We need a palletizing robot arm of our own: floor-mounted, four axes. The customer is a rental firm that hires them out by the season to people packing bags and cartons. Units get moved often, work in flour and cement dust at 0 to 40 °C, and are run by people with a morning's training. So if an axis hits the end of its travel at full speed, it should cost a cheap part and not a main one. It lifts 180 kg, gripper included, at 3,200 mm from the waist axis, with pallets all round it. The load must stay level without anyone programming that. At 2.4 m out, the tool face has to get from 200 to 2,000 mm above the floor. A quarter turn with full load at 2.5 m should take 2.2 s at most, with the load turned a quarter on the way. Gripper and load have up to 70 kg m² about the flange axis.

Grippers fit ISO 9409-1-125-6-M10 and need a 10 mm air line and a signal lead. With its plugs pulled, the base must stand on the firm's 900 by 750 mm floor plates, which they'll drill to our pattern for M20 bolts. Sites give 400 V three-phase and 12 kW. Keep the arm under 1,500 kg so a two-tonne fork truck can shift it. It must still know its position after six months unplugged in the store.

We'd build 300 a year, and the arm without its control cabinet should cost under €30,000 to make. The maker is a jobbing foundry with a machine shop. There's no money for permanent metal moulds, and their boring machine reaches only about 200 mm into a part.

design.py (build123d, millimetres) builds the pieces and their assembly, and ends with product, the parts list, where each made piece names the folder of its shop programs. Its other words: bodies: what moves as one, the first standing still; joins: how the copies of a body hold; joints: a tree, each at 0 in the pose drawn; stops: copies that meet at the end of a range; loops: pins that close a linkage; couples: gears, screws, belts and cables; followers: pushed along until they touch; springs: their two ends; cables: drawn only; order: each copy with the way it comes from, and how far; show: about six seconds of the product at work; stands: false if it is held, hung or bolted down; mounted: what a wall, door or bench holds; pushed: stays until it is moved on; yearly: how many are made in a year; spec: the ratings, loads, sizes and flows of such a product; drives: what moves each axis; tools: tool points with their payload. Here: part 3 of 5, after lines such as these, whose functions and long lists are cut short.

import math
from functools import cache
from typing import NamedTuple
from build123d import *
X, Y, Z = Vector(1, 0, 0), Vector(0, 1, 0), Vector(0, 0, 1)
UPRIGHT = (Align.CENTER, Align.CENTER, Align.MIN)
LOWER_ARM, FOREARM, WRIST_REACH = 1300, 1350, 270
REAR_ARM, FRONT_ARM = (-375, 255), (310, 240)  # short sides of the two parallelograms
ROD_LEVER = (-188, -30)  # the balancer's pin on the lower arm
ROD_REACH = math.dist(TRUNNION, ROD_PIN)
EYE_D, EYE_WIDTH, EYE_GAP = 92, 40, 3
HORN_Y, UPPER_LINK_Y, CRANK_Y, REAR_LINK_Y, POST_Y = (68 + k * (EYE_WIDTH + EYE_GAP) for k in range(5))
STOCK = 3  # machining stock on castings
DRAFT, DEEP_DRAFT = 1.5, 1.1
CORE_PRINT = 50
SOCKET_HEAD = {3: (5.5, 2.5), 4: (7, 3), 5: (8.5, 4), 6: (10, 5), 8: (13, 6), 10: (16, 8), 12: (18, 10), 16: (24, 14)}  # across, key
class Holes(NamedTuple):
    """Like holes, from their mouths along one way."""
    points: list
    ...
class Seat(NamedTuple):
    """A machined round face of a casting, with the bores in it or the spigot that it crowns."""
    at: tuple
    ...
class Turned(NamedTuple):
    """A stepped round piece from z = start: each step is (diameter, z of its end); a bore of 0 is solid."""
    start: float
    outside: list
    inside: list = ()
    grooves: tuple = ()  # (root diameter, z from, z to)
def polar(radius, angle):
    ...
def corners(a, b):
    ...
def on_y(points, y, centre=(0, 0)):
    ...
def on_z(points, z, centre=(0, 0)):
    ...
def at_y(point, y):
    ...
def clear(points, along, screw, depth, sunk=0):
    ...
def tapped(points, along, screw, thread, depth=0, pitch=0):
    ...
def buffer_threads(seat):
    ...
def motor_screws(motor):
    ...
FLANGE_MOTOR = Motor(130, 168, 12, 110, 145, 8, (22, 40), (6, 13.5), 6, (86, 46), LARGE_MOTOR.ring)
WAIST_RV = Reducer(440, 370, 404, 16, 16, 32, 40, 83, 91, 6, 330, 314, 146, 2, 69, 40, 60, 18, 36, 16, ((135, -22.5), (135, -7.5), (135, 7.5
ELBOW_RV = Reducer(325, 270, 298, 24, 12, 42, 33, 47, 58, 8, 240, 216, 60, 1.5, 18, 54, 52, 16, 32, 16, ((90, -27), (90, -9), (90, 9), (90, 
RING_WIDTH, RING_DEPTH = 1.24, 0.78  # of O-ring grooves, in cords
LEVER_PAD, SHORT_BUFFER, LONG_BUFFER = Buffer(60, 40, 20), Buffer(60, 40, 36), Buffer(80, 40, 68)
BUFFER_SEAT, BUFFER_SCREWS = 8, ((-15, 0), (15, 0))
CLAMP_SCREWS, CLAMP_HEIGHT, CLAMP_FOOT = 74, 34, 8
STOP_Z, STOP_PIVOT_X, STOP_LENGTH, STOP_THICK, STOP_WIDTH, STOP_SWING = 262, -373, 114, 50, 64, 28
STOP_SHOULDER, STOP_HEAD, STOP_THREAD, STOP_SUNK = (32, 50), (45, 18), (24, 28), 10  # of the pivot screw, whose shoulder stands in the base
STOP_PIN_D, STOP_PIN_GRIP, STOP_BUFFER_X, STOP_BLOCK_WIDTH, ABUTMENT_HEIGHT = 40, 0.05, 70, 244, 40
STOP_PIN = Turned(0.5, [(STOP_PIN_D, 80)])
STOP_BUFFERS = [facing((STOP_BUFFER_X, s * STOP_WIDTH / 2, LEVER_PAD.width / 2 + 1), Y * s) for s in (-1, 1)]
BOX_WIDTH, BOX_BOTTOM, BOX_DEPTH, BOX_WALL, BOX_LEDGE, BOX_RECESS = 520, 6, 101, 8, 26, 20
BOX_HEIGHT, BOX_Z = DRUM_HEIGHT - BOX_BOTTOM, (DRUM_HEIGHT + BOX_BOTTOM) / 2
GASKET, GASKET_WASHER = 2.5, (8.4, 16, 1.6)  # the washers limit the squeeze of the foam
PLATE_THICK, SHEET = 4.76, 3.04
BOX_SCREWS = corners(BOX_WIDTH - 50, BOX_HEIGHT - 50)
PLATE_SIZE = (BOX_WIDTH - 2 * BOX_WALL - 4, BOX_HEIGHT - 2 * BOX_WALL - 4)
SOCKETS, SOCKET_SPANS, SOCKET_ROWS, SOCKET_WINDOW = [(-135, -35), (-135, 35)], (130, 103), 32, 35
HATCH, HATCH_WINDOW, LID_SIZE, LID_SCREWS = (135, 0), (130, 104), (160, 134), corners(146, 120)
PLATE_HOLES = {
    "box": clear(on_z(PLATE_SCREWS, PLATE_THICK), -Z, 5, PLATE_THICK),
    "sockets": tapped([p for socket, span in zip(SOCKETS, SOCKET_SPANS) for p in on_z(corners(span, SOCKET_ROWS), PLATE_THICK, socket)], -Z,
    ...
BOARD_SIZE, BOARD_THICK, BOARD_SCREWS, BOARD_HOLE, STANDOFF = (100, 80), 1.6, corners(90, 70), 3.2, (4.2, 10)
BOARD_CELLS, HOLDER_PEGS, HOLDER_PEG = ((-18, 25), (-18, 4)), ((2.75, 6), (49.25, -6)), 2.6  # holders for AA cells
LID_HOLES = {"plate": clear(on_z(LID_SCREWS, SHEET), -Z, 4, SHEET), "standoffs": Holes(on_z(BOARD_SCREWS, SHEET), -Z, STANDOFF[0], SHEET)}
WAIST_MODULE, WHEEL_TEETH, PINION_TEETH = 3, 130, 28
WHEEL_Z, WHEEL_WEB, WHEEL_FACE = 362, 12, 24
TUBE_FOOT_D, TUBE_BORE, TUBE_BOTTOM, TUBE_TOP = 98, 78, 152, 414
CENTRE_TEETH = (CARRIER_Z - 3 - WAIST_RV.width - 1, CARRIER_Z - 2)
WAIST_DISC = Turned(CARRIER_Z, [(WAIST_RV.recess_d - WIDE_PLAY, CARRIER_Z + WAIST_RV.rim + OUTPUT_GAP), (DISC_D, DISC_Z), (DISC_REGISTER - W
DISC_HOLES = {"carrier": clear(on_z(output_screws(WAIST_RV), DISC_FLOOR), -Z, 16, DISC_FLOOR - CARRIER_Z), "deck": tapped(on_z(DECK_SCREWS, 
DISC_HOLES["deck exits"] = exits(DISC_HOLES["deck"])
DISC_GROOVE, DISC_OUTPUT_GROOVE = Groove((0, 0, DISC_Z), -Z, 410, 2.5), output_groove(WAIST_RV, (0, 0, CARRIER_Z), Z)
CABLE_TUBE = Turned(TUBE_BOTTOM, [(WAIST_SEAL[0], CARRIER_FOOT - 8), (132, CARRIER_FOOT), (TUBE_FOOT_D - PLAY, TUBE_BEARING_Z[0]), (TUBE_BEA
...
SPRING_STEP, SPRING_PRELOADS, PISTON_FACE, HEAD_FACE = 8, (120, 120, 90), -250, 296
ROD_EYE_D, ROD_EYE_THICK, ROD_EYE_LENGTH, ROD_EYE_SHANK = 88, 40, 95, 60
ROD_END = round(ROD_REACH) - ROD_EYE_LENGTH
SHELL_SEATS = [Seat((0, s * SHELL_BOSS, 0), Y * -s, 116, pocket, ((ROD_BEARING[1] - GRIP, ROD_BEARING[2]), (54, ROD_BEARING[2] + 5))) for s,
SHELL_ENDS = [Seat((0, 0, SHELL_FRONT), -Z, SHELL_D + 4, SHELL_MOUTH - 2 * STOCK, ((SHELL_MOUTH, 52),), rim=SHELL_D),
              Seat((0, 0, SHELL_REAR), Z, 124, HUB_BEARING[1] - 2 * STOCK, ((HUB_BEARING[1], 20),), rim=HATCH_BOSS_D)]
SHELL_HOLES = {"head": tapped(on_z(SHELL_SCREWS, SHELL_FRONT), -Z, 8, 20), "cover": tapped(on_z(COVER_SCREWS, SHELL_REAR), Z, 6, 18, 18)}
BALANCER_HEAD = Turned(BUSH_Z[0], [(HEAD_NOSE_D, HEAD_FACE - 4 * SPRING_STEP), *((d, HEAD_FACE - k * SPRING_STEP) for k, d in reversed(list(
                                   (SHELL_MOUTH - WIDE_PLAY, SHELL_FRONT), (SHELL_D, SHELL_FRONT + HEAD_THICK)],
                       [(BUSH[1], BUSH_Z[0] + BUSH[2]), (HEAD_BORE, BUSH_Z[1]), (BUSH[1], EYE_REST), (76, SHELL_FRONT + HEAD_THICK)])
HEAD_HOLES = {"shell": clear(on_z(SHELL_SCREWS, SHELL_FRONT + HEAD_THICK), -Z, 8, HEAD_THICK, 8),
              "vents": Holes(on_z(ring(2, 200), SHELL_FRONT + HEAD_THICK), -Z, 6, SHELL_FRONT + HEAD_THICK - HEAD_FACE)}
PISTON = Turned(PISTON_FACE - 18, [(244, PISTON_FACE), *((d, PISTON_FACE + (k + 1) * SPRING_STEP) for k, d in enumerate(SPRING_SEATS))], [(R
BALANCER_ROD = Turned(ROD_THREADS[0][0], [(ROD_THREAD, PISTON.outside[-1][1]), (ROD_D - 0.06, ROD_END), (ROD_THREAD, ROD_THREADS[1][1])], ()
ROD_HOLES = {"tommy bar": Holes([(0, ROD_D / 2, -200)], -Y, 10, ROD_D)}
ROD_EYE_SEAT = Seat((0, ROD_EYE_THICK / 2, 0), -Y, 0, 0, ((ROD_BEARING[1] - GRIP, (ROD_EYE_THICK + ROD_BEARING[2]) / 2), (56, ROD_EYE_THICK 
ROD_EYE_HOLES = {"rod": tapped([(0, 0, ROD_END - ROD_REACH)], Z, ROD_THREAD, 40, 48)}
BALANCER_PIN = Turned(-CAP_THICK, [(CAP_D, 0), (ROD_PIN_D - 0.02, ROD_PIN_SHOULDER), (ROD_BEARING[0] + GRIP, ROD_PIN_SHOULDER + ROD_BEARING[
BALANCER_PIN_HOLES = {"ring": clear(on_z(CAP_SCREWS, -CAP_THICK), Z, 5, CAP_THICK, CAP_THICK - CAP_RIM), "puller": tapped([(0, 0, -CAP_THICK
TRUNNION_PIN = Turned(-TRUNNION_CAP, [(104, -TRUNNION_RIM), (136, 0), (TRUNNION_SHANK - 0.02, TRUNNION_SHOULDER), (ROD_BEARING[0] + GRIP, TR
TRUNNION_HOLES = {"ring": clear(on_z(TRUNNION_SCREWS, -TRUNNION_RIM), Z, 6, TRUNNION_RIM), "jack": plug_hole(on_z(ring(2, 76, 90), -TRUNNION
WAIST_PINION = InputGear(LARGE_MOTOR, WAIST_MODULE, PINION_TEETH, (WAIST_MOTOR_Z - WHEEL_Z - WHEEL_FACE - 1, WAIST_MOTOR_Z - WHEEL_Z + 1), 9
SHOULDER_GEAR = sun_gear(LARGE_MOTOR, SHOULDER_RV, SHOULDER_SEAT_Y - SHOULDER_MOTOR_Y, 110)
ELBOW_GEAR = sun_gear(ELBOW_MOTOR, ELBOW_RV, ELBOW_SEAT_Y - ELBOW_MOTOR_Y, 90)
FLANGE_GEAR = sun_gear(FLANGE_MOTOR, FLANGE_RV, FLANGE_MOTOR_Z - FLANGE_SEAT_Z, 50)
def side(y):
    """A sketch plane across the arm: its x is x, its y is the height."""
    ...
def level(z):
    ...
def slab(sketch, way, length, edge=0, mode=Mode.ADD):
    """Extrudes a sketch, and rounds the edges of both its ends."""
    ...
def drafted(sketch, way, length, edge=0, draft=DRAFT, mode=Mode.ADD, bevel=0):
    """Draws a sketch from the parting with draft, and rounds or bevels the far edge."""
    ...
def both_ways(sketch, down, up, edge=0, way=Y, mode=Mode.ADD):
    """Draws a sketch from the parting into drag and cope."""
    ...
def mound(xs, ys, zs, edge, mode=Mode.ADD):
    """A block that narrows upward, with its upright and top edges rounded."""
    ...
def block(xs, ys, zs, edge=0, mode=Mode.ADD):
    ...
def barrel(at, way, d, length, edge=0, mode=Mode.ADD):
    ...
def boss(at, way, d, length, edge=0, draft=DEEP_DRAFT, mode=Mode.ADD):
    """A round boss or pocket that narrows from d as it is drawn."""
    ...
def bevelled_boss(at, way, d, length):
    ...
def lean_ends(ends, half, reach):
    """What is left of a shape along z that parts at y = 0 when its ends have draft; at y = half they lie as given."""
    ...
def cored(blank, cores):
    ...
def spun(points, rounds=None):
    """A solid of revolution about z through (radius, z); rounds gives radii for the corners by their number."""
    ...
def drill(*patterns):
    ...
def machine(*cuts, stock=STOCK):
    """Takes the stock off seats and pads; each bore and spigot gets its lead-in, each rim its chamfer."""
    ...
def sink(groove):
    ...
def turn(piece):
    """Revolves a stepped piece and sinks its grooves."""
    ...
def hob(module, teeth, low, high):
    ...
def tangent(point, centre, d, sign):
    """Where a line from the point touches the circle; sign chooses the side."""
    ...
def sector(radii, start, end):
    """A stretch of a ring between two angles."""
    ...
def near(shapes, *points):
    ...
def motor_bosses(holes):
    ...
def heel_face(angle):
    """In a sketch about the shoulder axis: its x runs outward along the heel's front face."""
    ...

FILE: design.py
@cache
def lower_arm_blank():
    front, rear = HEEL_ANGLES
    depth = ARM_PLATE_Y - ARM_NEAR
    with BuildPart() as arm:
        with BuildSketch(side(ARM_PLATE_Y)) as outline:
            with BuildLine():
                Line(*ARM_REAR)
                ThreePointArc(*ARM_FRONT)
                ThreePointArc(ARM_REAR[1], (0, LOWER_ARM + ARM_HEAD_D / 2), ARM_FRONT[2])
                Polyline(ARM_REAR[0], (-82, -20), tangent(ARM_FRONT[0], (0, 0), ARM_HUB_D - 20, -1), ARM_FRONT[0])
            make_face()
        both_ways(outline.sketch, depth, ARM_FAR - ARM_PLATE_Y - 1, ARM_EDGE)
        with BuildSketch(side(ARM_PLATE_Y)) as heel:
            add(sector((HEEL_RADII[0] - 20, HEEL_RADII[1] + 2), front - 5, front + 20))
            with Locations(heel_face(front - 0.5)):
                Rectangle(HOUSING_D, 60, align=(Align.CENTER, Align.MAX), mode=Mode.SUBTRACT)
        drafted(heel.sketch, -Y, depth, draft=DEEP_DRAFT)
        drafted(side(HEEL_Y) * sector((HEEL_RADII[0] - 20, HEEL_RADII[1] - 1), rear - 10, rear + 0.3), -Y, HEEL_Y - ARM_NEAR, draft=DEEP_DRAFT)
        drafted(side(ARM_NEAR) * sector((HEEL_RADII[0] - 25, HEEL_RADII[1] + 15), rear - 0.2, rear + 15), Y, HEEL_Y - ARM_NEAR + 6, 0, DEEP_DRAFT, Mode.SUBTRACT)
        boss((0, ARM_NEAR, 0), Y, 2 * HEEL_RADII[0] + 3, ARM_STEP_Y - ARM_NEAR, 6, mode=Mode.SUBTRACT)
        boss((0, ARM_PLATE_Y, 0), -Y, ARM_HUB_D, ARM_PLATE_Y - SHOULDER_OUT_Y + STOCK)
        with BuildSketch(side(ARM_PLATE_Y)) as plate:  # with the lug for the balancer
            Circle(ARM_PLATE_D / 2)
            with Locations(ROD_LEVER):
                Circle(50)
            fillet(plate.vertices().filter_by(lambda v: v.X < -100 and math.hypot(v.X, v.Y) < ARM_PLATE_D / 2 + 1), 60)
        drafted(plate.sketch, Y, ARM_FAR - ARM_PLATE_Y, 4, DEEP_DRAFT)
        boss(at_y(ROD_LEVER, ARM_FAR - 7), Y, 86, 7 + STOCK)
        boss(at_y(HEAD, ELBOW_OUT_Y - STOCK + 30), -Y, ELBOW_BOSS_D + 1, 30)
        boss(at_y(SHOULDER_ZERO, ZERO_BOSS_Y + 10), -Y, 28, 10, 2)
        with BuildSketch(side(ARM_NEAR + 7)) as window_rims:
            with Locations(*WINDOWS):
                SlotOverall(WINDOW_SIZE[0] + 2 * WINDOW_RIM, WINDOW_SIZE[1] + 2 * WINDOW_RIM, rotation=90)
        drafted(window_rims.sketch, -Y, 10, 2.5)
        with BuildSketch(side(ARM_NEAR + 1)) as stop_lug:
            low, high = (LOWER_ARM - LUG_DROP + s * (SHORT_BUFFER.width / 2 + 1) for s in (-1, 1))
            Polygon((-50, low), (LUG_FRONT + 0.7, low), (LUG_FRONT + 0.7, high), (-28, high), align=None)
            fillet(stop_lug.vertices(), 5)
        drafted(stop_lug.sketch, -Y, ARM_NEAR + 1 - LUG_Y, 3, DEEP_DRAFT)
        with BuildSketch(side(EAR_Y[1])) as ear:
            with Locations((ELBOW_ZERO[0] - 40, LOWER_ARM + ELBOW_ZERO[1])):
                SlotCenterToCenter(80, 36)
        drafted(ear.sketch, -Y, EAR_Y[1] - EAR_Y[0], 2)
        with BuildSketch(side(ARM_CLAMP_Y - 12)) as clamp_pads:
            with Locations(*ARM_CLAMPS):
                SlotOverall(102, 36)
        drafted(clamp_pads.sketch, Y, 12, 2)
        # The dish for the reducer screws, and the grease rooms in hub and head
        boss((0, ARM_FAR, 0), -Y, 274, ARM_FAR - SHOULDER_DISH_Y, 4, DRAFT, Mode.SUBTRACT)
        boss((0, SHOULDER_OUT_Y - STOCK, 0), Y, 122, 41, 15, DRAFT, Mode.SUBTRACT)
        boss(at_y(HEAD, ELBOW_OUT_Y - STOCK), Y, ELBOW_ROOM_D, ELBOW_ROOM_DEPTH + STOCK, 8, DRAFT, Mode.SUBTRACT)
    return arm.part


@cache
def lower_arm_cores():
    """The hollow, whose prints make the windows; the dish for the elbow's screws; and the dry room in the journal's boss"""
    floor, roof = ARM_NEAR + ARM_WALL, ARM_FAR - ARM_WALL
    with BuildPart() as hollow:
        with BuildSketch(side(ARM_PLATE_Y)) as room:
            with BuildLine():
                rear, front = [(x + ARM_WALL, z) for x, z in ARM_REAR], [(x - ARM_WALL - 1, z) for x, z in ARM_FRONT]
                ThreePointArc(*front)
                Polyline(front[0], *rear, front[2])
            make_face()
            with Locations(HEAD):
                Circle(ARM_ROOM[1], mode=Mode.SUBTRACT)
            Circle(ARM_ROOM[0], mode=Mode.SUBTRACT)
            fillet(room.vertices(), 15)
        both_ways(room.sketch, ARM_PLATE_Y - floor, roof - ARM_PLATE_Y, 10)
        with BuildSketch(side(ARM_PLATE_Y)) as heel_room:
            Polygon((-76, 90), (146, 90), (136, 260), (-82, 260), align=None)
            Circle(ARM_PLATE_D / 2 - 2, mode=Mode.SUBTRACT)
            fillet(heel_room.vertices(), 10)
        both_ways(heel_room.sketch, ARM_PLATE_Y - ARM_STEP_Y - ARM_WALL - 1, roof - ARM_PLATE_Y - 2, 8)
        with BuildSketch(side(floor)) as backing:  # of the stop lug
            with Locations((-15, 1130)):
                RectangleRounded(110, 120, 8)
        drafted(backing.sketch, Y, ARM_WALL, 4, mode=Mode.SUBTRACT)
        drafted(side(floor) * sector((HEEL_RADII[0], HEEL_RADII[1] + 25), HEEL_ANGLES[1] - 10, HEEL_ANGLES[1] + 5), Y, HEEL_Y + 16 - floor, mode=Mode.SUBTRACT)
        with BuildSketch(side(floor + 2)) as windows:
            with Locations(*WINDOWS):
                SlotOverall(*WINDOW_SIZE, rotation=90)
        drafted(windows.sketch, -Y, ARM_WALL + 5 + CORE_PRINT)
    with BuildPart() as dry_room:
        floor, top = ELBOW_OUT_Y + ELBOW_ROOM_DEPTH + ELBOW_ROOM_WALL, JOURNAL_Y - 32
        boss(at_y(HEAD, floor + 15), -Y, ELBOW_ROOM_D, 15, 10)
        boss(at_y(HEAD, floor + 15), Y, ELBOW_ROOM_D, top - floor - 15, 20)
        boss(at_y(HEAD, top), Y, ARM_SEATS["journal"].cored + 1, ARM_FAR - 1 + CORE_PRINT - top)
    with BuildPart() as dish:
        boss(at_y(HEAD, ARM_FAR - 1), -Y, 229, ARM_FAR - 1 - ELBOW_DISH_Y, 6)
        boss(at_y(HEAD, ARM_FAR - 1), Y, 229, CORE_PRINT)
        boss(at_y(HEAD, ELBOW_DISH_Y), Y, 123, JOURNAL_Y + STOCK - ELBOW_DISH_Y, mode=Mode.SUBTRACT)
        add(dry_room.part, mode=Mode.SUBTRACT)
    return [hollow.part, dish.part, dry_room.part]


def make_lower_arm():
    casting = cored(lower_arm_blank(), lower_arm_cores())
    with BuildPart() as arm:
        add(casting)
        machine(*ARM_SEATS.values())
        for groove in ARM_GROOVES.values():
            sink(groove)
        drill(*ARM_HOLES.values())
    return arm.part

def forearm_body(wall, bottom):
    """The outside of the forearm, or the room that lies a wall further in."""
    hub, nose = FORE_HUB_D / 2 - wall, FORE_NOSE_D / 2 - wall
    belly, chin, crown = polar(hub, -76), (FOREARM - 4, -nose), (FOREARM + 6, nose)
    with BuildPart() as body:
        with BuildSketch(side(-250)) as profile:
            with BuildLine():
                back = ThreePointArc(belly, (-hub, 0), (0, hub))
                tip = ThreePointArc(crown, (FOREARM + nose, 0), chin)
                Spline((0, hub), *((x, z - wall) for x, z in FORE_TOP), crown, tangents=(back % 1, tip % 0))
                Spline(chin, *bottom[::-1], belly, tangents=(tip % 1, back % 0))
            make_face()
        extrude(profile.sketch, 350, dir=Y)
        with BuildSketch(level(-200)) as plan:
            with BuildLine():
                near_side, far_side = ([(x, y + s * wall) for x, y in edge] for edge, s in ((FORE_NEAR, 1), (FORE_FAR, -1)))
                for edge in (near_side, far_side):
                    Spline(*edge, tangents=((1, 0), (1, 0)))
                Polyline(near_side[0], (-200, near_side[0][1]), (-200, far_side[0][1]), far_side[0])
                Line(near_side[-1], far_side[-1])
            make_face()
        extrude(plan.sketch, 400, dir=Z, mode=Mode.INTERSECT)
        flanks = body.faces().filter_by(lambda f: abs(f.normal_at().Y) > 0.9)
        fillet([e for e in body.edges() if sum(e in f.edges() for f in flanks) == 1], FORE_EDGE - wall / 2)
    return body.part


@cache
def forearm_fittings():
    """Hub, pads and stop lug; they go on through the walls into the hollow."""
    with BuildPart() as fittings:
        barrel((0, ELBOW_SEAT_Y - 6, 0), -Y, FORE_HUB_D - 2, ELBOW_SEAT_Y - ELBOW_MOTOR_Y - 10)
        with BuildSketch(side(FORE_CLAMP[1] + 20)) as clamp_pad:
            with Locations(FORE_CLAMP[::2]):
                SlotOverall(101, 35, rotation=FORE_CLAMP_ANGLE)
        drafted(clamp_pad.sketch, -Y, 20, 2)
        boss(Vector(FORE_CLIPS[0]) + Y * 20, -Y, 33, 20, 2)
        for clip, spare in zip(FORE_CLIPS[1:], SPARE_THREADS):
            with BuildSketch(side(clip[1] + 20)) as clip_pad:
                SlotCenterPoint(((clip[0] + spare[0]) / 2, (clip[2] + spare[2]) / 2), clip[::2], 33)
            drafted(clip_pad.sketch, -Y, 20, 2)
        with BuildSketch(Plane(ELBOW_BUFFER)) as lug:
            with Locations((SHORT_BUFFER.length / 2, 0)):
                Rectangle(FORE_LUG_Y - ELBOW_MOTOR_Y, SHORT_BUFFER.width, align=(Align.MAX, Align.CENTER))
        slab(lug.sketch, -Plane(ELBOW_BUFFER).z_dir, FORE_LUG_LENGTH, 2)
    return fittings.solids()


@cache
def forearm_blank():
    """It parts level with its two axes; a core on each side forms the flank."""
    outside, fittings = forearm_body(0, FORE_BOTTOM), forearm_fittings()
    with BuildPart() as arm:
        add(outside)
        add(fittings)
        bevelled_boss((0, ELBOW_SEAT_Y + STOCK, 0), -Y, ELBOW_RV.flange_d + 1, 32)
        barrel(at_y(NOSE, -FORE_NOSE_Y - STOCK), Y, 82, 2 * (FORE_NOSE_Y + STOCK))
        with BuildPart(mode=Mode.PRIVATE) as cam:
            with BuildSketch(level(0)) as cam_plan:
                with Locations((FOREARM, CAM_Y)):
                    RectangleRounded(CAM_FACE, CAM_WIDTH, 2, align=(Align.MIN, Align.CENTER))
            drafted(cam_plan.sketch, -Z, FORE_NOSE_D / 2 - 1)
            barrel(at_y(NOSE, -FORE_NOSE_Y), Y, 2 * CAM_RADIUS, FORE_NOSE_Y, mode=Mode.INTERSECT)
        add(cam.part)
        barrel((0, ELBOW_MOTOR_Y - STOCK, 0), -Y, FORE_RECESS_D - 2, 20, mode=Mode.SUBTRACT)
        boss((0, ELBOW_SEAT_Y + STOCK, 0), -Y, FORE_SEATS["reducer"].cored + 1, ELBOW_SEAT_Y + STOCK - ELBOW_MOTOR_Y - HOUSING_WALL, 8, mode=Mode.SUBTRACT)
        motor_bosses(FORE_HOLES["motor"])
        boss((0, ELBOW_MOTOR_Y - STOCK, 0), Y, FORE_SEATS["motor"].cored + 1, HOUSING_WALL + STOCK, mode=Mode.SUBTRACT)
        for s in (-1, 1):
            boss(at_y(NOSE, s * (FORE_NOSE_Y + STOCK)), Y * -s, FORE_SEATS["near nose"].cored + 2.6, FORE_NOSE_Y + STOCK, mode=Mode.SUBTRACT)
    return arm.part


@cache
def forearm_core():
    """The hollow, whose prints make the windows in the underside."""
    room, fittings = forearm_body(FORE_WALL, FORE_FLOOR) & Solid.make_box(FORE_ROOM[1] - FORE_ROOM[0], 600, 600, Plane((FORE_ROOM[0], -300, -300))), forearm_fittings()
    with BuildPart() as hollow:
        add(room)
        for middle, size, slant in FORE_WINDOWS:
            with BuildSketch(level(-20)) as window:
                with Locations(middle):
                    SlotOverall(size[0] + 2, size[1] + 2, rotation=slant)
            drafted(window.sketch, -Z, 130, draft=DEEP_DRAFT)
        add(fittings, mode=Mode.SUBTRACT)
    return hollow.part


def make_forearm():
    casting = cored(forearm_blank(), [forearm_core()])
    with BuildPart() as arm:
        add(casting)
        machine(FORE_RECESS, FORE_RECESS_LIP, *FORE_SEATS.values())
        drill(*FORE_HOLES.values())
    return arm.part


def link_body(outline, panels, eyes):
    """A flat link about its parting, with a sunk panel in each face and a boss at each eye."""
    middle = eyes[0].y + EYE_WIDTH / 2
    for way in (Y, -Y):
        drafted(side(middle) * outline, way, LINK_THICK / 2, LINK_EDGE)
        if panels:
            drafted(side(middle + way.Y * LINK_THICK / 2) * panels, -way, PANEL_DEPTH, 4, 12, Mode.SUBTRACT)
    for way in (Y, -Y):
        with BuildSketch(side(middle)) as bosses:
            with Locations(*(eye.at for eye in eyes)):
                Circle(EYE_D / 2 + 0.6)
        drafted(bosses.sketch, way, EYE_WIDTH / 2 + STOCK)


def bowed_band(width, ends=None):
    radius = REAR_LINK_BOW / 2 + LOWER_ARM ** 2 / (8 * REAR_LINK_BOW)
    with BuildSketch() as band:
        with Locations((radius - REAR_LINK_BOW, LOWER_ARM / 2)):
            Circle(radius + width / 2)
            Circle(radius - width / 2, mode=Mode.SUBTRACT)
        with Locations((0, sum(ends) / 2)):
            Rectangle(500, ends[1] - ends[0], mode=Mode.INTERSECT)
        fillet(band.vertices(), 12)
    return band.sketch


@cache
def rear_link_casting():
    outline, panels = bowed_band(REAR_LINK_DEPTH, (0, LOWER_ARM)), Sketch() + [bowed_band(REAR_PANEL_WIDTH, ends) for ends in REAR_PANELS]
    with BuildPart() as link:
        link_body(outline, panels, REAR_LINK_EYES)
    return link.part


def cranked_band(depth, start, end):
    """The stretch of the upper link between two x, with round ends."""
    knees = [(0, 0), (UPPER_LINK_KNEE, UPPER_LINK_RISE), (FOREARM - UPPER_LINK_KNEE, UPPER_LINK_RISE), (FOREARM, 0)]
    point = lambda x: (x, UPPER_LINK_RISE * min(x / UPPER_LINK_KNEE, 1, (FOREARM - x) / UPPER_LINK_KNEE))
    inner = [k for k in knees if start < k[0] < end]
    with BuildSketch() as band:
        if inner:
            with BuildLine():
                FilletPolyline(point(start), *inner, point(end), radius=70)
                offset(amount=depth / 2)
            make_face()
        else:
            with Locations(point((start + end) / 2)):
                SlotCenterToCenter(end - start, depth)
    return band.sketch


@cache
def upper_link_casting():
    gap = (UPPER_RIB + UPPER_PANEL_WIDTH) / 2
    stretches = ((85, UPPER_RIBS[0] - gap), (UPPER_RIBS[0] + gap, UPPER_RIBS[1] - gap), (UPPER_RIBS[1] + gap, FOREARM - 85))
    band, panels = cranked_band(UPPER_LINK_DEPTH, 0, FOREARM), Sketch() + [cranked_band(UPPER_PANEL_WIDTH, *s) for s in stretches]
    with BuildSketch() as outline:  # it flares into the eyes
        add(band)
        with Locations(*(eye.at for eye in UPPER_LINK_EYES)):
            Circle(EYE_D / 2 - 1)
        fillet(outline.vertices().filter_by(lambda v: 10 < min(v.X, FOREARM - v.X) < EYE_D / 2), UPPER_LINK_FLARE)
    with BuildPart() as link:
        link_body(outline.sketch, panels, UPPER_LINK_EYES)
    return link.part


def machine_eyes(eyes):
    for eye in eyes:
        machine(eye.seat, eye.back)
        drill(eye.screws)
        if eye.bore == LINK_BORE:
            barrel(eye.groove_at, Y, CIRCLIP[1], CIRCLIP_GROOVE, mode=Mode.SUBTRACT)


def make_rear_link():
    casting = rear_link_casting()
    with BuildPart() as link:
        add(casting)
        machine_eyes(REAR_LINK_EYES)
        drill(*REAR_LINK_HOLES.values())
    return link.part


def make_upper_link():
    casting = upper_link_casting()
    with BuildPart() as link:
        add(casting)
        machine_eyes(UPPER_LINK_EYES)
        drill(*UPPER_LINK_HOLES.values())
    return link.part


@cache
def bell_crank_casting():
    rear, front = ([tuple(c + o for c, o in zip(eye, polar(41, a))) for a in angles] for eye, angles in ((REAR_ARM, (62, 238)), (FRONT_ARM, (118, 305))))
    with BuildSketch() as outline:
        with BuildLine():
            ThreePointArc(rear[0], (-10, CRANK_HOLLOW), front[0])
            Polyline(front[0], front[1], polar(CRANK_ROOT, -52), polar(CRANK_ROOT, -124), rear[1], rear[0])
        make_face()
        fillet(outline.vertices(), 10)
    with BuildSketch() as panel:
        Polygon((-135, 150), (-40, 85), (45, 85), (130, 150), align=None)
        fillet(panel.vertices(), 12)
    middle = CRANK_Y + EYE_WIDTH / 2
    with BuildPart() as crank:
        link_body(outline.sketch, panel.sketch, CRANK_EYES)
        with BuildSketch(side(middle)) as hub:
            Circle(CRANK_HUB_D / 2)
        drafted(hub.sketch, Y, CRANK_END + STOCK - middle)
        drafted(hub.sketch, -Y, EYE_WIDTH / 2 + STOCK)
        barrel((0, CRANK_Y - 10, 0), Y, CRANK_HUB.cored, 130, mode=Mode.SUBTRACT)
    return crank.part


def make_bell_crank():
    casting = bell_crank_casting()
    with BuildPart() as crank:
        add(casting)
        machine_eyes(CRANK_EYES)
        machine(CRANK_HUB, CRANK_NEAR_FACE)
        drill(*CRANK_HOLES.values())
    return crank.part


@cache
def link_post_casting():
    shoulder = POST_FOOT_THICK - POST_HEIGHT
    with BuildSketch() as column:
        Polygon((-70, shoulder - 15), (70, shoulder - 15), (45, -5), (-45, -5), align=None)
        fillet(column.vertices(), 8)
    with BuildPart() as post:
        link_body(column.sketch, None, [POST_EYE])
        with BuildSketch(side(POST_MIDDLE[1])) as foot:
            with Locations((0, shoulder + 0.8)):
                RectangleRounded(POST_FOOT[0], POST_FOOT_THICK + STOCK + 0.8, 2, align=(Align.CENTER, Align.MAX))
        for way in (Y, -Y):
            drafted(foot.sketch, way, POST_FOOT[1] / 2, draft=1)
    return post.part


def make_link_post():
    casting = link_post_casting()
    with BuildPart() as post:
        add(casting)
        machine_eyes([POST_EYE])
        machine(POST_SOLE)
        drill(*POST_HOLES.values())
    return post.part


@cache
def wrist_blank():
    """It parts level with its pivot; side cores form the horn and the pads."""
    cheek, middle = FORK_OUT - 1.5, HORN_Y + EYE_WIDTH / 2
    with BuildPart() as wrist:
        with BuildSketch() as plan:
            with BuildLine():
                shoulders = [(110, cheek), (110, -cheek)]
                touches = [tangent(p, FLANGE_AXIS, WRIST_NOSE_D, s) for p, s in zip(shoulders, (-1, 1))]
                Polyline(touches[0], shoulders[0], (0, cheek), (0, -cheek), shoulders[1], touches[1])
                ThreePointArc(touches[0], (WRIST_REACH + WRIST_NOSE_D / 2, 0), touches[1])
            make_face()
            fillet(near(plan.vertices(), *shoulders), 200)
        both_ways(plan.sketch, -WRIST_BOTTOM, WRIST_TOP, 5, Z)
        ends = lean_ends((-FORK_OUT - STOCK, FORK_OUT + STOCK), FORK_D / 2, FORK_D)
        add((Solid.make_cylinder(FORK_D / 2, 4 * FORK_OUT, level(-2 * FORK_OUT)) & ends).moved(Rot(90, 0, 0)))
        with BuildSketch() as blend:  # from the cheeks' bosses into the top
            centre = (math.sqrt((FORK_D / 2 + FORK_BLEND) ** 2 - (WRIST_TOP + FORK_BLEND) ** 2), WRIST_TOP + FORK_BLEND)
            Polygon((0, 0), (centre[0], 0), centre, align=None)
            with Locations(centre):
                Circle(FORK_BLEND + 0.2, mode=Mode.SUBTRACT)
        add((Solid.extrude(level(-FORK_OUT) * blend.sketch.face(), Z * 2 * FORK_OUT) & lean_ends((1 - cheek, cheek - 1), WRIST_TOP, FORK_D)).moved(Rot(90, 0, 0)))
        boss((*FLANGE_AXIS, FLANGE_SEAT_Z + 35), -Z, WRIST_NECK_D + 1.5, 35 + STOCK)
        block((WRIST_REACH - 14, WRIST_REACH + 14), (ZERO_PLATE_Y, ZERO_PLATE_Y + 10), (FLANGE_SEAT_Z + 2, WRIST_BOTTOM + 5), 1)
        with BuildSketch(side(WRIST_CLIP[1] + 25)) as clip_pad:
            with Locations(WRIST_CLIP_PAD):
                SlotCenterToCenter(30, 29, rotation=-35)
        drafted(clip_pad.sketch, -Y, 25, 2)
        # Horn for the upper link: a wall round the far side of the motor, and a strut from the pivot.
        # The strut keeps its whole section up to the eye, and the feet of both run out into the top with a radius
        with BuildPart(mode=Mode.PRIVATE) as wall:
            barrel((*FLANGE_AXIS, WRIST_TOP - 15), Z, WRIST_NOSE_D - 3, 220)
            with BuildSketch(side(-35)) as cut:
                Polygon((190, 20), (390, 20), (390, 230), (275, 230), (259, 60), align=None)
                fillet(near(cut.vertices(), (259, 60)), 60)
            slab(cut.sketch, Y, HORN_Y + LINK_THICK + 40, mode=Mode.INTERSECT)
            outward = Vector(*polar(1, 22))
            with BuildSketch(Plane((*FLANGE_AXIS, 0), x_dir=Z.cross(outward), z_dir=outward)) as ramp:
                Polygon((-42, 20), (-42, WRIST_TOP - 1), (39, 130), (47, 230), (120, 230), (120, 20), align=None)
            extrude(ramp.sketch, 120, both=True, mode=Mode.INTERSECT)
        add(wall.part)
        floor = FLANGE_MOTOR_Z - 2
        barrel((*FLANGE_AXIS, floor), Z, WRIST_WELL_D, WRIST_TOP - floor + 2, mode=Mode.SUBTRACT)
        barrel((*FLANGE_AXIS, WRIST_TOP), Z, WRIST_WELL_D, 165, mode=Mode.SUBTRACT)
        block((150, 400), (-100, HORN_Y + 1), (WRIST_TOP + 160, 300), mode=Mode.SUBTRACT)
        with BuildSketch(side(middle)) as strut:
            with BuildLine():
                ThreePointArc((15, 50), (150, 124), (278, 250))
                ThreePointArc((52, 28), (190, 108), (312, 212))
                Line((15, 50), (52, 28))
                Line((278, 250), (312, 212))
            make_face()
            Polygon((52, 28), (52, 20), (125, 20), (125, WRIST_TOP - 3), (64, WRIST_TOP + 2), align=None)
            fillet(near(strut.vertices(), (80, WRIST_TOP)), 6)
        both_ways(strut.sketch, LINK_THICK / 2, LINK_THICK / 2, 5)
        with BuildSketch(side(HORN_Y)) as panel:
            with BuildLine(mode=Mode.PRIVATE) as spine:
                ThreePointArc((112, 80), (170, 116), (228, 167))
            SlotArc(spine.edge(), 18)
        drafted(panel.sketch, Y, 9, mode=Mode.SUBTRACT)
        boss(at_y(FRONT_ARM, middle), -Y, EYE_D + 0.8, EYE_WIDTH / 2 + STOCK)
        boss(at_y(FRONT_ARM, middle), Y, EYE_D + 0.8, EYE_WIDTH / 2)
        with BuildSketch(level(floor - 1)) as motor_pad:
            with Locations(FLANGE_AXIS):
                RectangleRounded(FLANGE_MOTOR.frame, FLANGE_MOTOR.frame, 16)
        slab(motor_pad.sketch, Z, 3 + STOCK)
        foot, ceiling = FLANGE_SEAT_Z - STOCK, FLANGE_MOTOR_Z - WRIST_FLOOR
        boss((*FLANGE_AXIS, foot), Z, WRIST_SEATS["reducer"].cored + 1, ceiling - foot, mode=Mode.SUBTRACT)
        boss((*FLANGE_AXIS, ceiling), Z, WRIST_SEATS["pilot"].cored + 1, WRIST_FLOOR + STOCK, mode=Mode.SUBTRACT)
    return wrist.part


@cache
def wrist_core():
    """The gap of the fork, the holes in its cheeks, and the room behind it"""
    with BuildPart() as core:
        with BuildSketch() as gap:
            with Locations((FORK_THROAT, 0)):
                RectangleRounded(FORK_THROAT + FORK_D, 2 * FORK_IN, 12, align=(Align.MAX, Align.CENTER))
        both_ways(gap.sketch, 90, 90, way=Z)
        reach = FORK_OUT + CORE_PRINT
        add((Solid.make_cylinder(WRIST_SEATS["near cheek"].cored / 2, 4 * reach, level(-2 * reach)) & lean_ends((-reach, reach), FORK_D / 2, FORK_D)).moved(Rot(90, 0, 0)))
        with BuildSketch() as room:
            Polygon((62, -120), (120, -120), (230, -102), (230, 102), (120, 120), (62, 120), align=None)
            with Locations(FLANGE_AXIS):
                Circle(WRIST_WELL_D / 2 + WRIST_WALL, mode=Mode.SUBTRACT)
            fillet(room.vertices().filter_by(lambda v: abs(v.X - 120) > 1), 8)
        both_ways(room.sketch, -WRIST_BOTTOM - WRIST_WALL, WRIST_TOP - WRIST_WALL, 6, Z)
        mound((FORK_THROAT - 0.6, FORK_THROAT + SWITCH_RIB[0]), [CAM_Y + s * SWITCH_RIB[1] / 2 for s in (-1, 1)], (WRIST_BOTTOM + WRIST_WALL - 1, SWITCH_Z + 15), 3, Mode.SUBTRACT)
    return core.part


def make_wrist_housing():
    casting = cored(wrist_blank(), [wrist_core()])
    with BuildPart() as wrist:
        add(casting)
        machine(HORN_EYE.seat, WRIST_MOTOR_PAD, *WRIST_SEATS.values(), stock=STOCK + 0.5)
        drill(HORN_EYE.screws, *WRIST_HOLES.values())
    return wrist.part


@cache
def shell_blank():
    """It parts through its axis and its lifting eye."""
    r, rear, front = SHELL_D / 2, SHELL_REAR - STOCK, SHELL_FRONT + STOCK
    with BuildPart() as shell:
        add(spun([(0, rear - 2), (HATCH_BOSS_D / 2 - 1, rear - 2), (HATCH_BOSS_D / 2, rear + 5), (r, rear + 14), (r, front + 3), (0, front + 3)], {3: 20}))
        add(lean_ends((rear + 1.6, front), r, SHELL_D), mode=Mode.INTERSECT)
        with BuildSketch(Plane.XZ) as eye:
            height, along = LIFTING_EYE
            with Locations((height, along)):
                Circle(30)
            Polygon((r - 8, along - 52), (height + 16, along - 25), (height + 16, along + 25), (r - 8, along + 52), align=None)
        for way in (Y, -Y):
            boss(way * 100, way, 111, SHELL_BOSS + STOCK - 100, 2)
            drafted(eye.sketch, way, 10)
            boss(Vector(height, 0, along) + way * 10, -way, 26.5, 10, draft=DRAFT, mode=Mode.SUBTRACT)
        lower = SHELL_SEATS[0]
        boss((0, -SHELL_BOSS - STOCK, 0), Y, lower.cored + 1.5, STOCK + lower.bores[-1][1], mode=Mode.SUBTRACT)
    return shell.part


@cache
def shell_core():
    r, mouth, hatch = SHELL_D / 2 - SHELL_WALL, SHELL_ENDS[0].cored / 2, SHELL_ENDS[1].cored / 2
    rear, inside, front = SHELL_REAR - 2 * CORE_PRINT, SHELL_REAR + 18, SHELL_FRONT + 2 * CORE_PRINT
    with BuildPart() as core:
        add(spun([(0, rear - 5), (hatch, rear - 5), (hatch, inside), (66, inside + 1), (r, inside + 6), (r, SHELL_FRONT - 57), (mouth, SHELL_FRONT - 33), (mouth, front + 5), (0, front + 5)], {4: 12}))
        add(lean_ends((rear, front), r, SHELL_D), mode=Mode.INTERSECT)
    return core.part


def make_balancer_shell():
    casting = cored(shell_blank(), [shell_core()])
    with BuildPart() as shell:
        add(casting)
        machine(*SHELL_SEATS)
        machine(*SHELL_ENDS, stock=2 * STOCK)
        drill(*SHELL_HOLES.values())
    return shell.part


# ================================================================ turned pieces
def turned_piece(shape, holes=None):
    with BuildPart() as piece:
        turn(shape)
        if holes:
            drill(*holes.values())
    return piece.part


def make_waist_disc():
    with BuildPart() as disc:
        turn(WAIST_DISC)
        sink(DISC_GROOVE)
        sink(DISC_OUTPUT_GROOVE)
        drill(*DISC_HOLES.values())
    return disc.part


def make_cable_tube():
    return turned_piece(CABLE_TUBE, TUBE_HOLES)


def make_centre_sleeve():
    return turned_piece(CENTRE_SLEEVE)


def make_bearing_spacer():
    return turned_piece(BEARING_SPACER)


def make_stop_pin():
    return turned_piece(STOP_PIN)


def make_pivot_pin():
    return turned_piece(PIVOT_PIN, {**PIVOT_PIN_HOLES, "centre": CENTRE_MARK})


def make_horn_pin():
    return turned_piece(HORN_PIVOT_PIN, PIVOT_PIN_HOLES)


def make_flat_cap():
    return turned_piece(FLAT_CAP, {**CAP_HOLES, "centre": CENTRE_MARK})


def make_raised_cap():
    return turned_piece(RAISED_CAP, CAP_HOLES)


def make_pivot_washer():
    return turned_piece(PIVOT_WASHER, PIVOT_WASHER_HOLES)


def make_bearing_cover():
    return turned_piece(BEARING_COVER, COVER_HOLES)


def make_spacer_sleeve():
    return turned_piece(SPACER_SLEEVE)


def make_crank_journal():
    return turned_piece(CRANK_JOURNAL, JOURNAL_HOLES)


def make_journal_washer():
    return turned_piece(JOURNAL_WASHER, JOURNAL_WASHER_HOLES)


def make_wrist_shaft():
    return turned_piece(WRIST_SHAFT)


def make_tool_flange():
    with BuildPart() as flange:
        turn(TOOL_FLANGE)
        sink(TOOL_GROOVE)
        drill(*TOOL_HOLES.values(), *TOOL_SIDE_HOLES.values())
    return flange.part


def make_balancer_head():
    return turned_piece(BALANCER_HEAD, HEAD_HOLES)


def make_spring_piston():
    return turned_piece(PISTON)


def make_balancer_rod():
    return turned_piece(BALANCER_ROD, ROD_HOLES)

def make_balancer_pin():
    return turned_piece(BALANCER_PIN, BALANCER_PIN_HOLES)


def make_trunnion_pin():
    return turned_piece(TRUNNION_PIN, TRUNNION_HOLES)


def make_centre_gear():
    with BuildPart() as gear:
        turn(CENTRE_GEAR)
        hob(WAIST_RV.module, WAIST_RV.sun, *CENTRE_TEETH)
        drill(*CENTRE_GEAR_HOLES.values())
    return gear.part


def make_waist_wheel():
    with BuildPart() as wheel:
        turn(WAIST_WHEEL)
        hob(WAIST_MODULE, WHEEL_TEETH, WHEEL_Z, WHEEL_Z + WHEEL_FACE)
        drill(*WHEEL_HOLES.values())
    return wheel.part


def broach_run_out(gear):
    """The cross hole into which the keyway's chips fall."""
    d = gear.motor.key[0] + 2
    return Holes([(gear.blank.outside[0][0] / 2, 0, gear.keyway_end)], -X, d, (gear.blank.outside[0][0] - gear.motor.shaft[0]) / 2 + 4)


def input_gear(gear):
    width, height = gear.motor.key
    with BuildPart() as piece:
        turn(gear.blank)
        hob(gear.module, gear.teeth, *gear.face)
        block((0, height + 0.3), (-width / 2, width / 2), (0, gear.keyway_end), mode=Mode.SUBTRACT)
        drill(broach_run_out(gear))
    return piece.part


def make_waist_pinion():
    return input_gear(WAIST_PINION)


def make_shoulder_input_gear():
    return input_gear(SHOULDER_GEAR)


def make_elbow_input_gear():
    return input_gear(ELBOW_GEAR)


def make_flange_input_gear():
    return input_gear(FLANGE_GEAR)


def spring_length(k):
    return HEAD_FACE - PISTON_FACE - 2 * k * SPRING_STEP


def balancer_spring(k):
    outside, wire, _ = SPRINGS[k]
    with BuildPart() as spring:
        with BuildSketch():
            Circle(outside / 2)
            Circle(outside / 2 - wire, mode=Mode.SUBTRACT)
        extrude(amount=spring_length(k))
    return spring.part


def make_outer_spring():
    return balancer_spring(0)


def make_middle_spring():
    return balancer_spring(1)


def make_inner_spring():
    return balancer_spring(2)


# ================================================================ milled and sheet pieces
def rod_eye_outline():
    with BuildSketch() as outline:
        Circle(ROD_EYE_D / 2)
        Rectangle(ROD_EYE_SHANK, ROD_REACH - ROD_END, align=(Align.CENTER, Align.MAX))
        fillet(outline.vertices().filter_by(lambda v: -ROD_EYE_D / 2 < v.Y < -1), 15)
    return outline.sketch


def make_rod_eye():
    outline = rod_eye_outline()
    with BuildPart() as eye:
        extrude(side(-ROD_EYE_THICK / 2) * outline, ROD_EYE_THICK, dir=Y)
        machine(ROD_EYE_SEAT)
        drill(*ROD_EYE_HOLES.values())
    return eye.part


STOP_HUB = STOP_SHOULDER[1] - STOP_SUNK - 0.2  # what the pivot's head leaves of the lever's thickness
STOP_SEATS = {"pivot": Seat((0, 0, STOP_THICK), -Z, 0, 0, ((STOP_HEAD[0] + 2, STOP_THICK - STOP_HUB), (STOP_SHOULDER[0], STOP_THICK + 1))),
              "pin": Seat((STOP_LENGTH, 0, STOP_THICK), -Z, 0, 0, ((STOP_PIN_D - STOP_PIN_GRIP, STOP_THICK + 1),))}
STOP_HOLES = [buffer_threads(at) for at in STOP_BUFFERS]


def stop_lever_outline():
    with BuildSketch() as outline:
        with Locations((STOP_LENGTH / 2, 0)):
            SlotCenterToCenter(STOP_LENGTH, STOP_WIDTH)
    return outline.sketch


def make_stop_lever():
    outline = stop_lever_outline()
    with BuildPart() as lever:
        extrude(outline, STOP_THICK)
        machine(*STOP_SEATS.values())
        drill(*STOP_HOLES)
    return lever.part


def make_stop_dog():
    with BuildPart() as dog:
        with BuildSketch():
            RectangleRounded(DOG_SIZE, DOG_SIZE, DOG_CORNER)
        extrude(amount=DOG_Z[1] - DOG_Z[0])
        drill(*DOG_HOLES.values())
    return dog.part


def plate_outline():
    with BuildSketch() as plate:
        RectangleRounded(*PLATE_SIZE, 8)
        for socket, span in zip(SOCKETS, SOCKET_SPANS):
            with Locations(socket):
                RectangleRounded(span - 18, SOCKET_WINDOW, 2, mode=Mode.SUBTRACT)
        with Locations(HATCH):
            RectangleRounded(*HATCH_WINDOW, 8, mode=Mode.SUBTRACT)
    return plate.sketch


def lid_outline():
    with BuildSketch() as lid:
        RectangleRounded(*LID_SIZE, 6)
    return lid.sketch


def zero_plate_outline():
    with BuildSketch() as plate:
        with Locations((0, ZERO_PLATE_TOP)):
            RectangleRounded(*ZERO_PLATE_SIZE, 2, align=(Align.CENTER, Align.MAX))
    return plate.sketch


def gasket_outline():
    with BuildSketch() as gasket:
        RectangleRounded(BOX_WIDTH, BOX_HEIGHT, 14)
        RectangleRounded(BOX_WIDTH - 76, BOX_HEIGHT - 44, 30, mode=Mode.SUBTRACT)
        with Locations(*BOX_SCREWS):
            Circle(GASKET_WASHER[1] / 2 + 0.5, mode=Mode.SUBTRACT)
    return gasket.sketch


def flat_piece(outline, thickness, holes=None):
    with BuildPart() as piece:
        extrude(outline, thickness)
        if holes:
            drill(*holes.values())
    return piece.part


def make_connector_plate():
    return flat_piece(plate_outline(), PLATE_THICK, PLATE_HOLES)


def make_battery_lid():
    return flat_piece(lid_outline(), SHEET, LID_HOLES)


def make_zero_plate():
    return flat_piece(zero_plate_outline(), SHEET, ZERO_PLATE_HOLES)


def make_box_gasket():
    return flat_piece(gasket_outline(), GASKET)


def make_battery_board():
    with BuildPart() as board:
        with BuildSketch():
            Rectangle(*BOARD_SIZE)
            with Locations(*BOARD_SCREWS):
                Circle(BOARD_HOLE / 2, mode=Mode.SUBTRACT)
            with Locations(*BOARD_CELLS), Locations(*HOLDER_PEGS):
                Circle(HOLDER_PEG / 2, mode=Mode.SUBTRACT)
        extrude(amount=BOARD_THICK)
    return board.part


BRACKET_HOLES = {
    "crank": clear(on_y(BRACKET_SCREWS, BRACKET_SHEET), -Y, 8, BRACKET_SHEET),
    "clamp": tapped(on_z([(s * CLAMP_SCREWS / 2, BRACKET_CLAMP) for s in (-1, 1)], BRACKET_RISE), -Z, 6, BRACKET_SHEET, BRACKET_SHEET),
}


def make_cable_bracket():
    t, top = BRACKET_SHEET, BRACKET_RISE
    with BuildPart() as bracket:
        with BuildSketch(Plane.YZ) as section:
            Polygon((0, -BRACKET_FOOT), (t, -BRACKET_FOOT), (t, top - t), (BRACKET_SHELF, top - t), (BRACKET_SHELF, top), (0, top), align=None)
            fillet(near(section.vertices(), (t, top - t)), BRACKET_RADIUS)
            fillet(near(section.vertices(), (0, top)), BRACKET_RADIUS + t)
        extrude(amount=BRACKET_WIDTH / 2, both=True)
        drill(*BRACKET_HOLES.values())
    return bracket.part


# ================================================================ bought pieces
@cache
def cap_screw(d, length):
    head, key = SOCKET_HEAD[d]
    with BuildPart() as screw:
        add(spun([(0, -length), (d / 2 - 0.6, -length), (d / 2, 0.6 - length), (d / 2, 0), (head / 2, 0), (head / 2, 0.9 * d), (head / 2 - 0.09 * d, d), (0, d)]))
        with BuildSketch(level(d)):
            RegularPolygon(key / 2, 6, major_radius=False)
        extrude(amount=-0.55 * d, mode=Mode.SUBTRACT)
    return screw.part


@cache
def countersunk_screw(d, length):
    with BuildPart() as screw:
        add(spun([(0, -length), (d / 2 - 0.6, -length), (d / 2, 0.6 - length), (d / 2, -0.62 * d), (1.12 * d, 0), (0, 0)]))
        with BuildSketch():
            RegularPolygon({8: 5, 12: 8}[d] / 2, 6, major_radius=False)
        extrude(amount=-0.44 * d, mode=Mode.SUBTRACT)
    return screw.part


def socket_piece(points, key, top, depth):
    with BuildPart() as piece:
        add(spun(points))
        with BuildSketch(level(top)):
            RegularPolygon(key / 2, 6, major_radius=False)
        extrude(amount=-depth, mode=Mode.SUBTRACT)
    return piece.part


def grease_plug():
    return socket_piece([(0, -8), (5, -8), (5, 0), (7.5, 0), (7.5, 3), (0, 3)], 5, 3, 5)


def taper_plug():
    return socket_piece([(0, -8), (5, -8), (5, 0), (0, 0)], 5, 0, 4)


def set_screw(d, length):
    return socket_piece([(0, -length), (d / 2 - 0.6, -length), (d / 2, 0.6 - length), (d / 2, 0), (0, 0)], d / 2, 0, 0.39 * d)


def shoulder_screw():
    r, length, (head, height), (d, thread) = STOP_SHOULDER[0] / 2 - 0.03, STOP_SHOULDER[1], STOP_HEAD, STOP_THREAD
    return socket_piece([(0, -thread), (d / 2, -thread), (d / 2, 0), (r, 0), (r, length), (head / 2, length), (head / 2, length + height), (0, length + height)], 17, length + height, 11)


def dowel(d, length):
    return turned_piece(Turned(0, [(d, length)]))


def plain_ring(bore, outside, width):
    with BuildPart() as piece:
        Cylinder(outside / 2, width, align=UPRIGHT)
        Cylinder(bore / 2, width, align=UPRIGHT, mode=Mode.SUBTRACT)
    return piece.part


def circlip():
    outline = sector((CIRCLIP[0] / 2, CIRCLIP[1] / 2), CIRCLIP_GAP / 2, 360 - CIRCLIP_GAP / 2)
    with BuildPart() as clip:
        extrude(outline, CIRCLIP[2], dir=Z)
    return clip.part


def o_ring(bore, cord):
    return Torus((bore + cord) / 2, cord / 2)


def hex_nut(d, flats, height):
    bevel = 0.12 * height
    with BuildPart() as nut:
        with BuildSketch():
            RegularPolygon(flats / 2, 6, major_radius=False)
            Circle(d / 2, mode=Mode.SUBTRACT)
        extrude(amount=height)
        add(spun([(0, 0), (flats / 2, 0), (0.6 * flats, 1.3 * bevel), (0.6 * flats, height - 1.3 * bevel), (flats / 2, height), (0, height)]), mode=Mode.INTERSECT)
    return nut.part


@cache
def tapered_bearing(size):
    """Cone with its rollers, and cup; the cup's thick end lies at z = 0."""
    bore, outside, width = size[0] / 2, size[1] / 2, size[2]
    small, large = bore + 0.62 * (outside - bore), outside - 1.5
    cone = spun([(bore, 0), (bore + 0.4 * (outside - bore), 0), (bore + 0.4 * (outside - bore), 1), (small - 0.03, 1), (large - 0.03, width - 1), (small, width - 1), (small, width), (bore, width)])
    cup = spun([(small, 0), (outside, 0), (outside, width - 1), (large, width - 1), (small, 1)])
    return cone, cup


def ball_bearing(size):
    bore, outside, width = size[0] / 2, size[1] / 2, size[2]
    r = bore + 3.5
    inner = spun([(bore, 0), (r, 0), (r, 3), (r + 1, 4), (r + 1, width - 4), (r, width - 3), (r, width), (bore, width)])
    r += 0.03
    outer = spun([(r + 4, 0), (outside, 0), (outside, width), (r + 4, width), (r + 4, width - 0.5), (r, width - 0.5), (r, width - 3), (r + 1, width - 4), (r + 1, 4), (r, 3), (r, 0.5), (r + 4, 0.5)])
    return inner, outer


def spherical_bearing():
    bore, outside, narrow, wide = ROD_BEARING
    with BuildPart() as inner:
        Sphere(26.5)
        Cylinder(outside, wide, mode=Mode.INTERSECT)
        Cylinder(bore / 2, wide, mode=Mode.SUBTRACT)
    with BuildPart() as outer:
        Cylinder(outside / 2, narrow)
        Sphere(26.53, mode=Mode.SUBTRACT)
    return inner.part, outer.part


def buffer_holes(size):
    return clear(on_z(BUFFER_SCREWS, size.thick), -Z, 6, size.thick, size.thick - BUFFER_SEAT)


def buffer(size):
    with BuildPart() as pad:
        with BuildSketch():
            RectangleRounded(size.length, size.width, 3)
        extrude(amount=size.thick)
        drill(buffer_holes(size))
    return pad.part


def limit_switch():
    """Its threaded body and its plunger, along z from the plunger's tip."""
    r, nose = PLUNGER_D / 2, PLUNGER_OUT
    with BuildPart() as body:
        barrel((0, 0, nose), Z, SWITCH_D, SWITCH_LENGTH)
        with BuildSketch(level(nose + 2)):
            RegularPolygon(7, 6, major_radius=False)
        extrude(amount=6)
        barrel((0, 0, nose), Z, PLUNGER_D + 0.06, 20 + PLUNGER_TRAVEL, mode=Mode.SUBTRACT)
        barrel((0, 0, nose + 16), Z, PLUNGER_D + 1.6, 4 + PLUNGER_TRAVEL, mode=Mode.SUBTRACT)
    with BuildPart() as plunger:
        with Locations((0, 0, r)):
            Sphere(r)
        barrel((0, 0, r), Z, PLUNGER_D, nose + 20 - r)
        barrel((0, 0, nose + 16), Z, PLUNGER_D + 1.4, 4)
    return body.part, plunger.part


def tube_bush():
    (collar, thick), bore, seat = LINER_COLLAR, LINER_BORE / 2, TUBE_BORE / 2
    with BuildPart() as bush:
        add(spun([(bore, -thick), (collar / 2, -thick), (collar / 2, 0), (seat, 0), (seat, LINER_DEPTH), (bore, LINER_DEPTH)], {0: LINER_MOUTH}))
    return bush.part


def conduit_clamp(d):
    """The conduit runs along y; the rib that grips its corrugation is left out"""
    with BuildPart() as clamp:
        block((-CLAMP_SCREWS / 2 - 9, CLAMP_SCREWS / 2 + 9), (-15, 15), (0, CLAMP_FOOT), 1.5)
        barrel((0, -15, CLAMP_HEIGHT), Y, 60, 30, 2)
        block((-20, 20), (-14, 14), (4, CLAMP_HEIGHT))
        block((-8, 8), (-13, 13), (CLAMP_HEIGHT, CLAMP_HEIGHT + 36), 2)
        barrel((0, -16, CLAMP_HEIGHT), Y, d + 2, 32, mode=Mode.SUBTRACT)
        drill(CLAMP_HOLES)
    return clamp.part


CLAMP_HOLES = clear(on_z([(s * CLAMP_SCREWS / 2, 0) for s in (-1, 1)], CLAMP_FOOT), -Z, 6, CLAMP_FOOT)
CLIP_LOOP, CLIP_THICK = (24, 0, 17), 3


def cable_clip():
    """The cable runs along y, beside the screw."""
    with BuildPart() as clip:
        block((-9, CLIP_LOOP[0]), (-8, 8), (0, CLIP_THICK))
        barrel((CLIP_LOOP[0], -8, CLIP_LOOP[2]), Y, 32, 16)
        barrel((CLIP_LOOP[0], -9, CLIP_LOOP[2]), Y, 27, 18, mode=Mode.SUBTRACT)
        drill(clear([(0, 0, CLIP_THICK)], -Z, 6, CLIP_THICK))
    return clip.part


LOCK_WASHER, LUG_THICK, LUG_LENGTH, LUG_BARREL = (6.4, 11, 0.7), 1, 24, 6


def earth_lug():
    """A ring terminal; its crimp barrel lies along x."""
    with BuildPart() as lug:
        Cylinder(5.5, LUG_THICK, align=UPRIGHT)
        block((0, LUG_LENGTH - 8), (-2.5, 2.5), (0, LUG_THICK))
        barrel((LUG_LENGTH - 10, 0, LUG_BARREL / 2 + 0.2), X, LUG_BARREL, 10)
        barrel((0, 0, 0), Z, LOCK_WASHER[0], LUG_THICK, mode=Mode.SUBTRACT)
    return lug.part


def socket_holes(span):
    return clear(on_z(corners(span, SOCKET_ROWS), 5), -Z, 4, 5)


def panel_socket(span):
    """span: of its screws. Its modular insert has a contact for every core; two rows are drawn"""
    half = span / 2
    with BuildPart() as socket:
        block((-half - 5, half + 5), (-21.5, 21.5), (0, 5))
        block((6 - half, half - 6), (-20, 20), (4, 26))
        block((11 - half, half - 11), (-17, 17), (-22, 1))
        block((9 - half, half - 9), (-17, 17), (12, 27), mode=Mode.SUBTRACT)
        block((half - 21, half - 9), (11, 17), (11, 24))  # key
        with Locations((0, 0, 11)):
            with GridLocations(12, 14, span // 16, 2):
                Cylinder(1.5, 10, align=UPRIGHT)
        drill(socket_holes(span))
    return socket.part


def air_bulkhead():
    with BuildPart() as fitting:
        with BuildSketch():
            RegularPolygon(10.5, 6, major_radius=False)
        extrude(amount=7)
        add(spun([(0, -22), (8, -22), (8, 1), (8.5, 1), (8.5, 18), (0, 18)]))
        barrel((0, 0, -23), Z, 10, 42, mode=Mode.SUBTRACT)
    return fitting.part


def motor_bays(motor):
    """Along the shaft, behind the flange's face: the rotor's stack, and the brake."""
    return (75 - motor.length, -motor.flange - 18), (12 - motor.length, 0.19 * motor.frame + 12 - motor.length)


@cache
def motor_stator(motor):
    half, notch, shaft = motor.frame / 2, motor.frame / 2 - polar(motor.circle / 2, 45)[0] + motor.screw + 1, motor.shaft[0] + 5
    (stack_end, stack_start), (brake_end, brake_start) = motor_bays(motor)
    with BuildPart() as frame:
        with BuildSketch() as flange:
            RectangleRounded(motor.frame, motor.frame, 16 if half < 70 else 10)
        extrude(flange.sketch, -motor.flange)
        with BuildSketch(level(-motor.flange)) as body:
            RectangleRounded(motor.frame - 1, motor.frame - 1, 4)
            with Locations(*corners(motor.frame, motor.frame)):
                RectangleRounded(2 * notch, 2 * notch, 10, mode=Mode.SUBTRACT)
        extrude(body.sketch, motor.flange - motor.length)
        with BuildSketch(level(-motor.flange - 14)) as fins:
            with Locations((-half, 0)):
                with GridLocations(1, motor.frame / 18, 1, 9):
                    Rectangle(7, 4)
            with Locations(*((half, s * 3.5 * motor.frame / 18) for s in (-1, 1))):  # beside the plug
                with GridLocations(1, motor.frame / 18, 1, 2):
                    Rectangle(7, 4)
        extrude(fins.sketch, motor.flange + 50 - motor.length, mode=Mode.SUBTRACT)
        with BuildSketch(level(0.16 * motor.frame - motor.length)) as seam:  # of the rear shield
            Rectangle(motor.frame + 2, motor.frame + 2)
            Rectangle(motor.frame - 3, motor.frame - 3, mode=Mode.SUBTRACT)
        extrude(seam.sketch, 1, mode=Mode.SUBTRACT)
        with BuildSketch(level(-motor.length)) as screw_heads:
            with PolarLocations(0.49 * motor.frame, 4, 26):
                Circle(5.5)
                Circle(4.5, mode=Mode.SUBTRACT)
                RegularPolygon(2, 6, major_radius=False)
        extrude(screw_heads.sketch, 3, mode=Mode.SUBTRACT)
        barrel((0, 0, 0), Z, motor.pilot, 5)
        cord = motor.ring[1]
        inner, outer = motor.ring[0] / 2, motor.ring[0] / 2 + RING_WIDTH * cord
        add(spun([(inner, 1), (inner, -RING_DEPTH * cord), (outer, -RING_DEPTH * cord), (outer, 1)]), mode=Mode.SUBTRACT)
        barrel((0, 0, 6), -Z, shaft + 0.06, motor.length + 7, mode=Mode.SUBTRACT)
        barrel((0, 0, stack_end - 0.1), Z, 0.6 * motor.frame + 1.2, stack_start - stack_end + 0.2, mode=Mode.SUBTRACT)
        barrel((0, 0, brake_end), Z, 0.7 * motor.frame, brake_start - brake_end, mode=Mode.SUBTRACT)
        drill(motor_flange_holes(motor))
    return frame.part


def motor_flange_holes(motor):
    return clear(on_z(motor_screws(motor), -motor.flange), Z, motor.screw, motor.flange)


def motor_tip_hole(motor):
    return tapped([(0, 0, motor.shaft[1])], -Z, motor.tip_screw, 2.5 * motor.tip_screw)
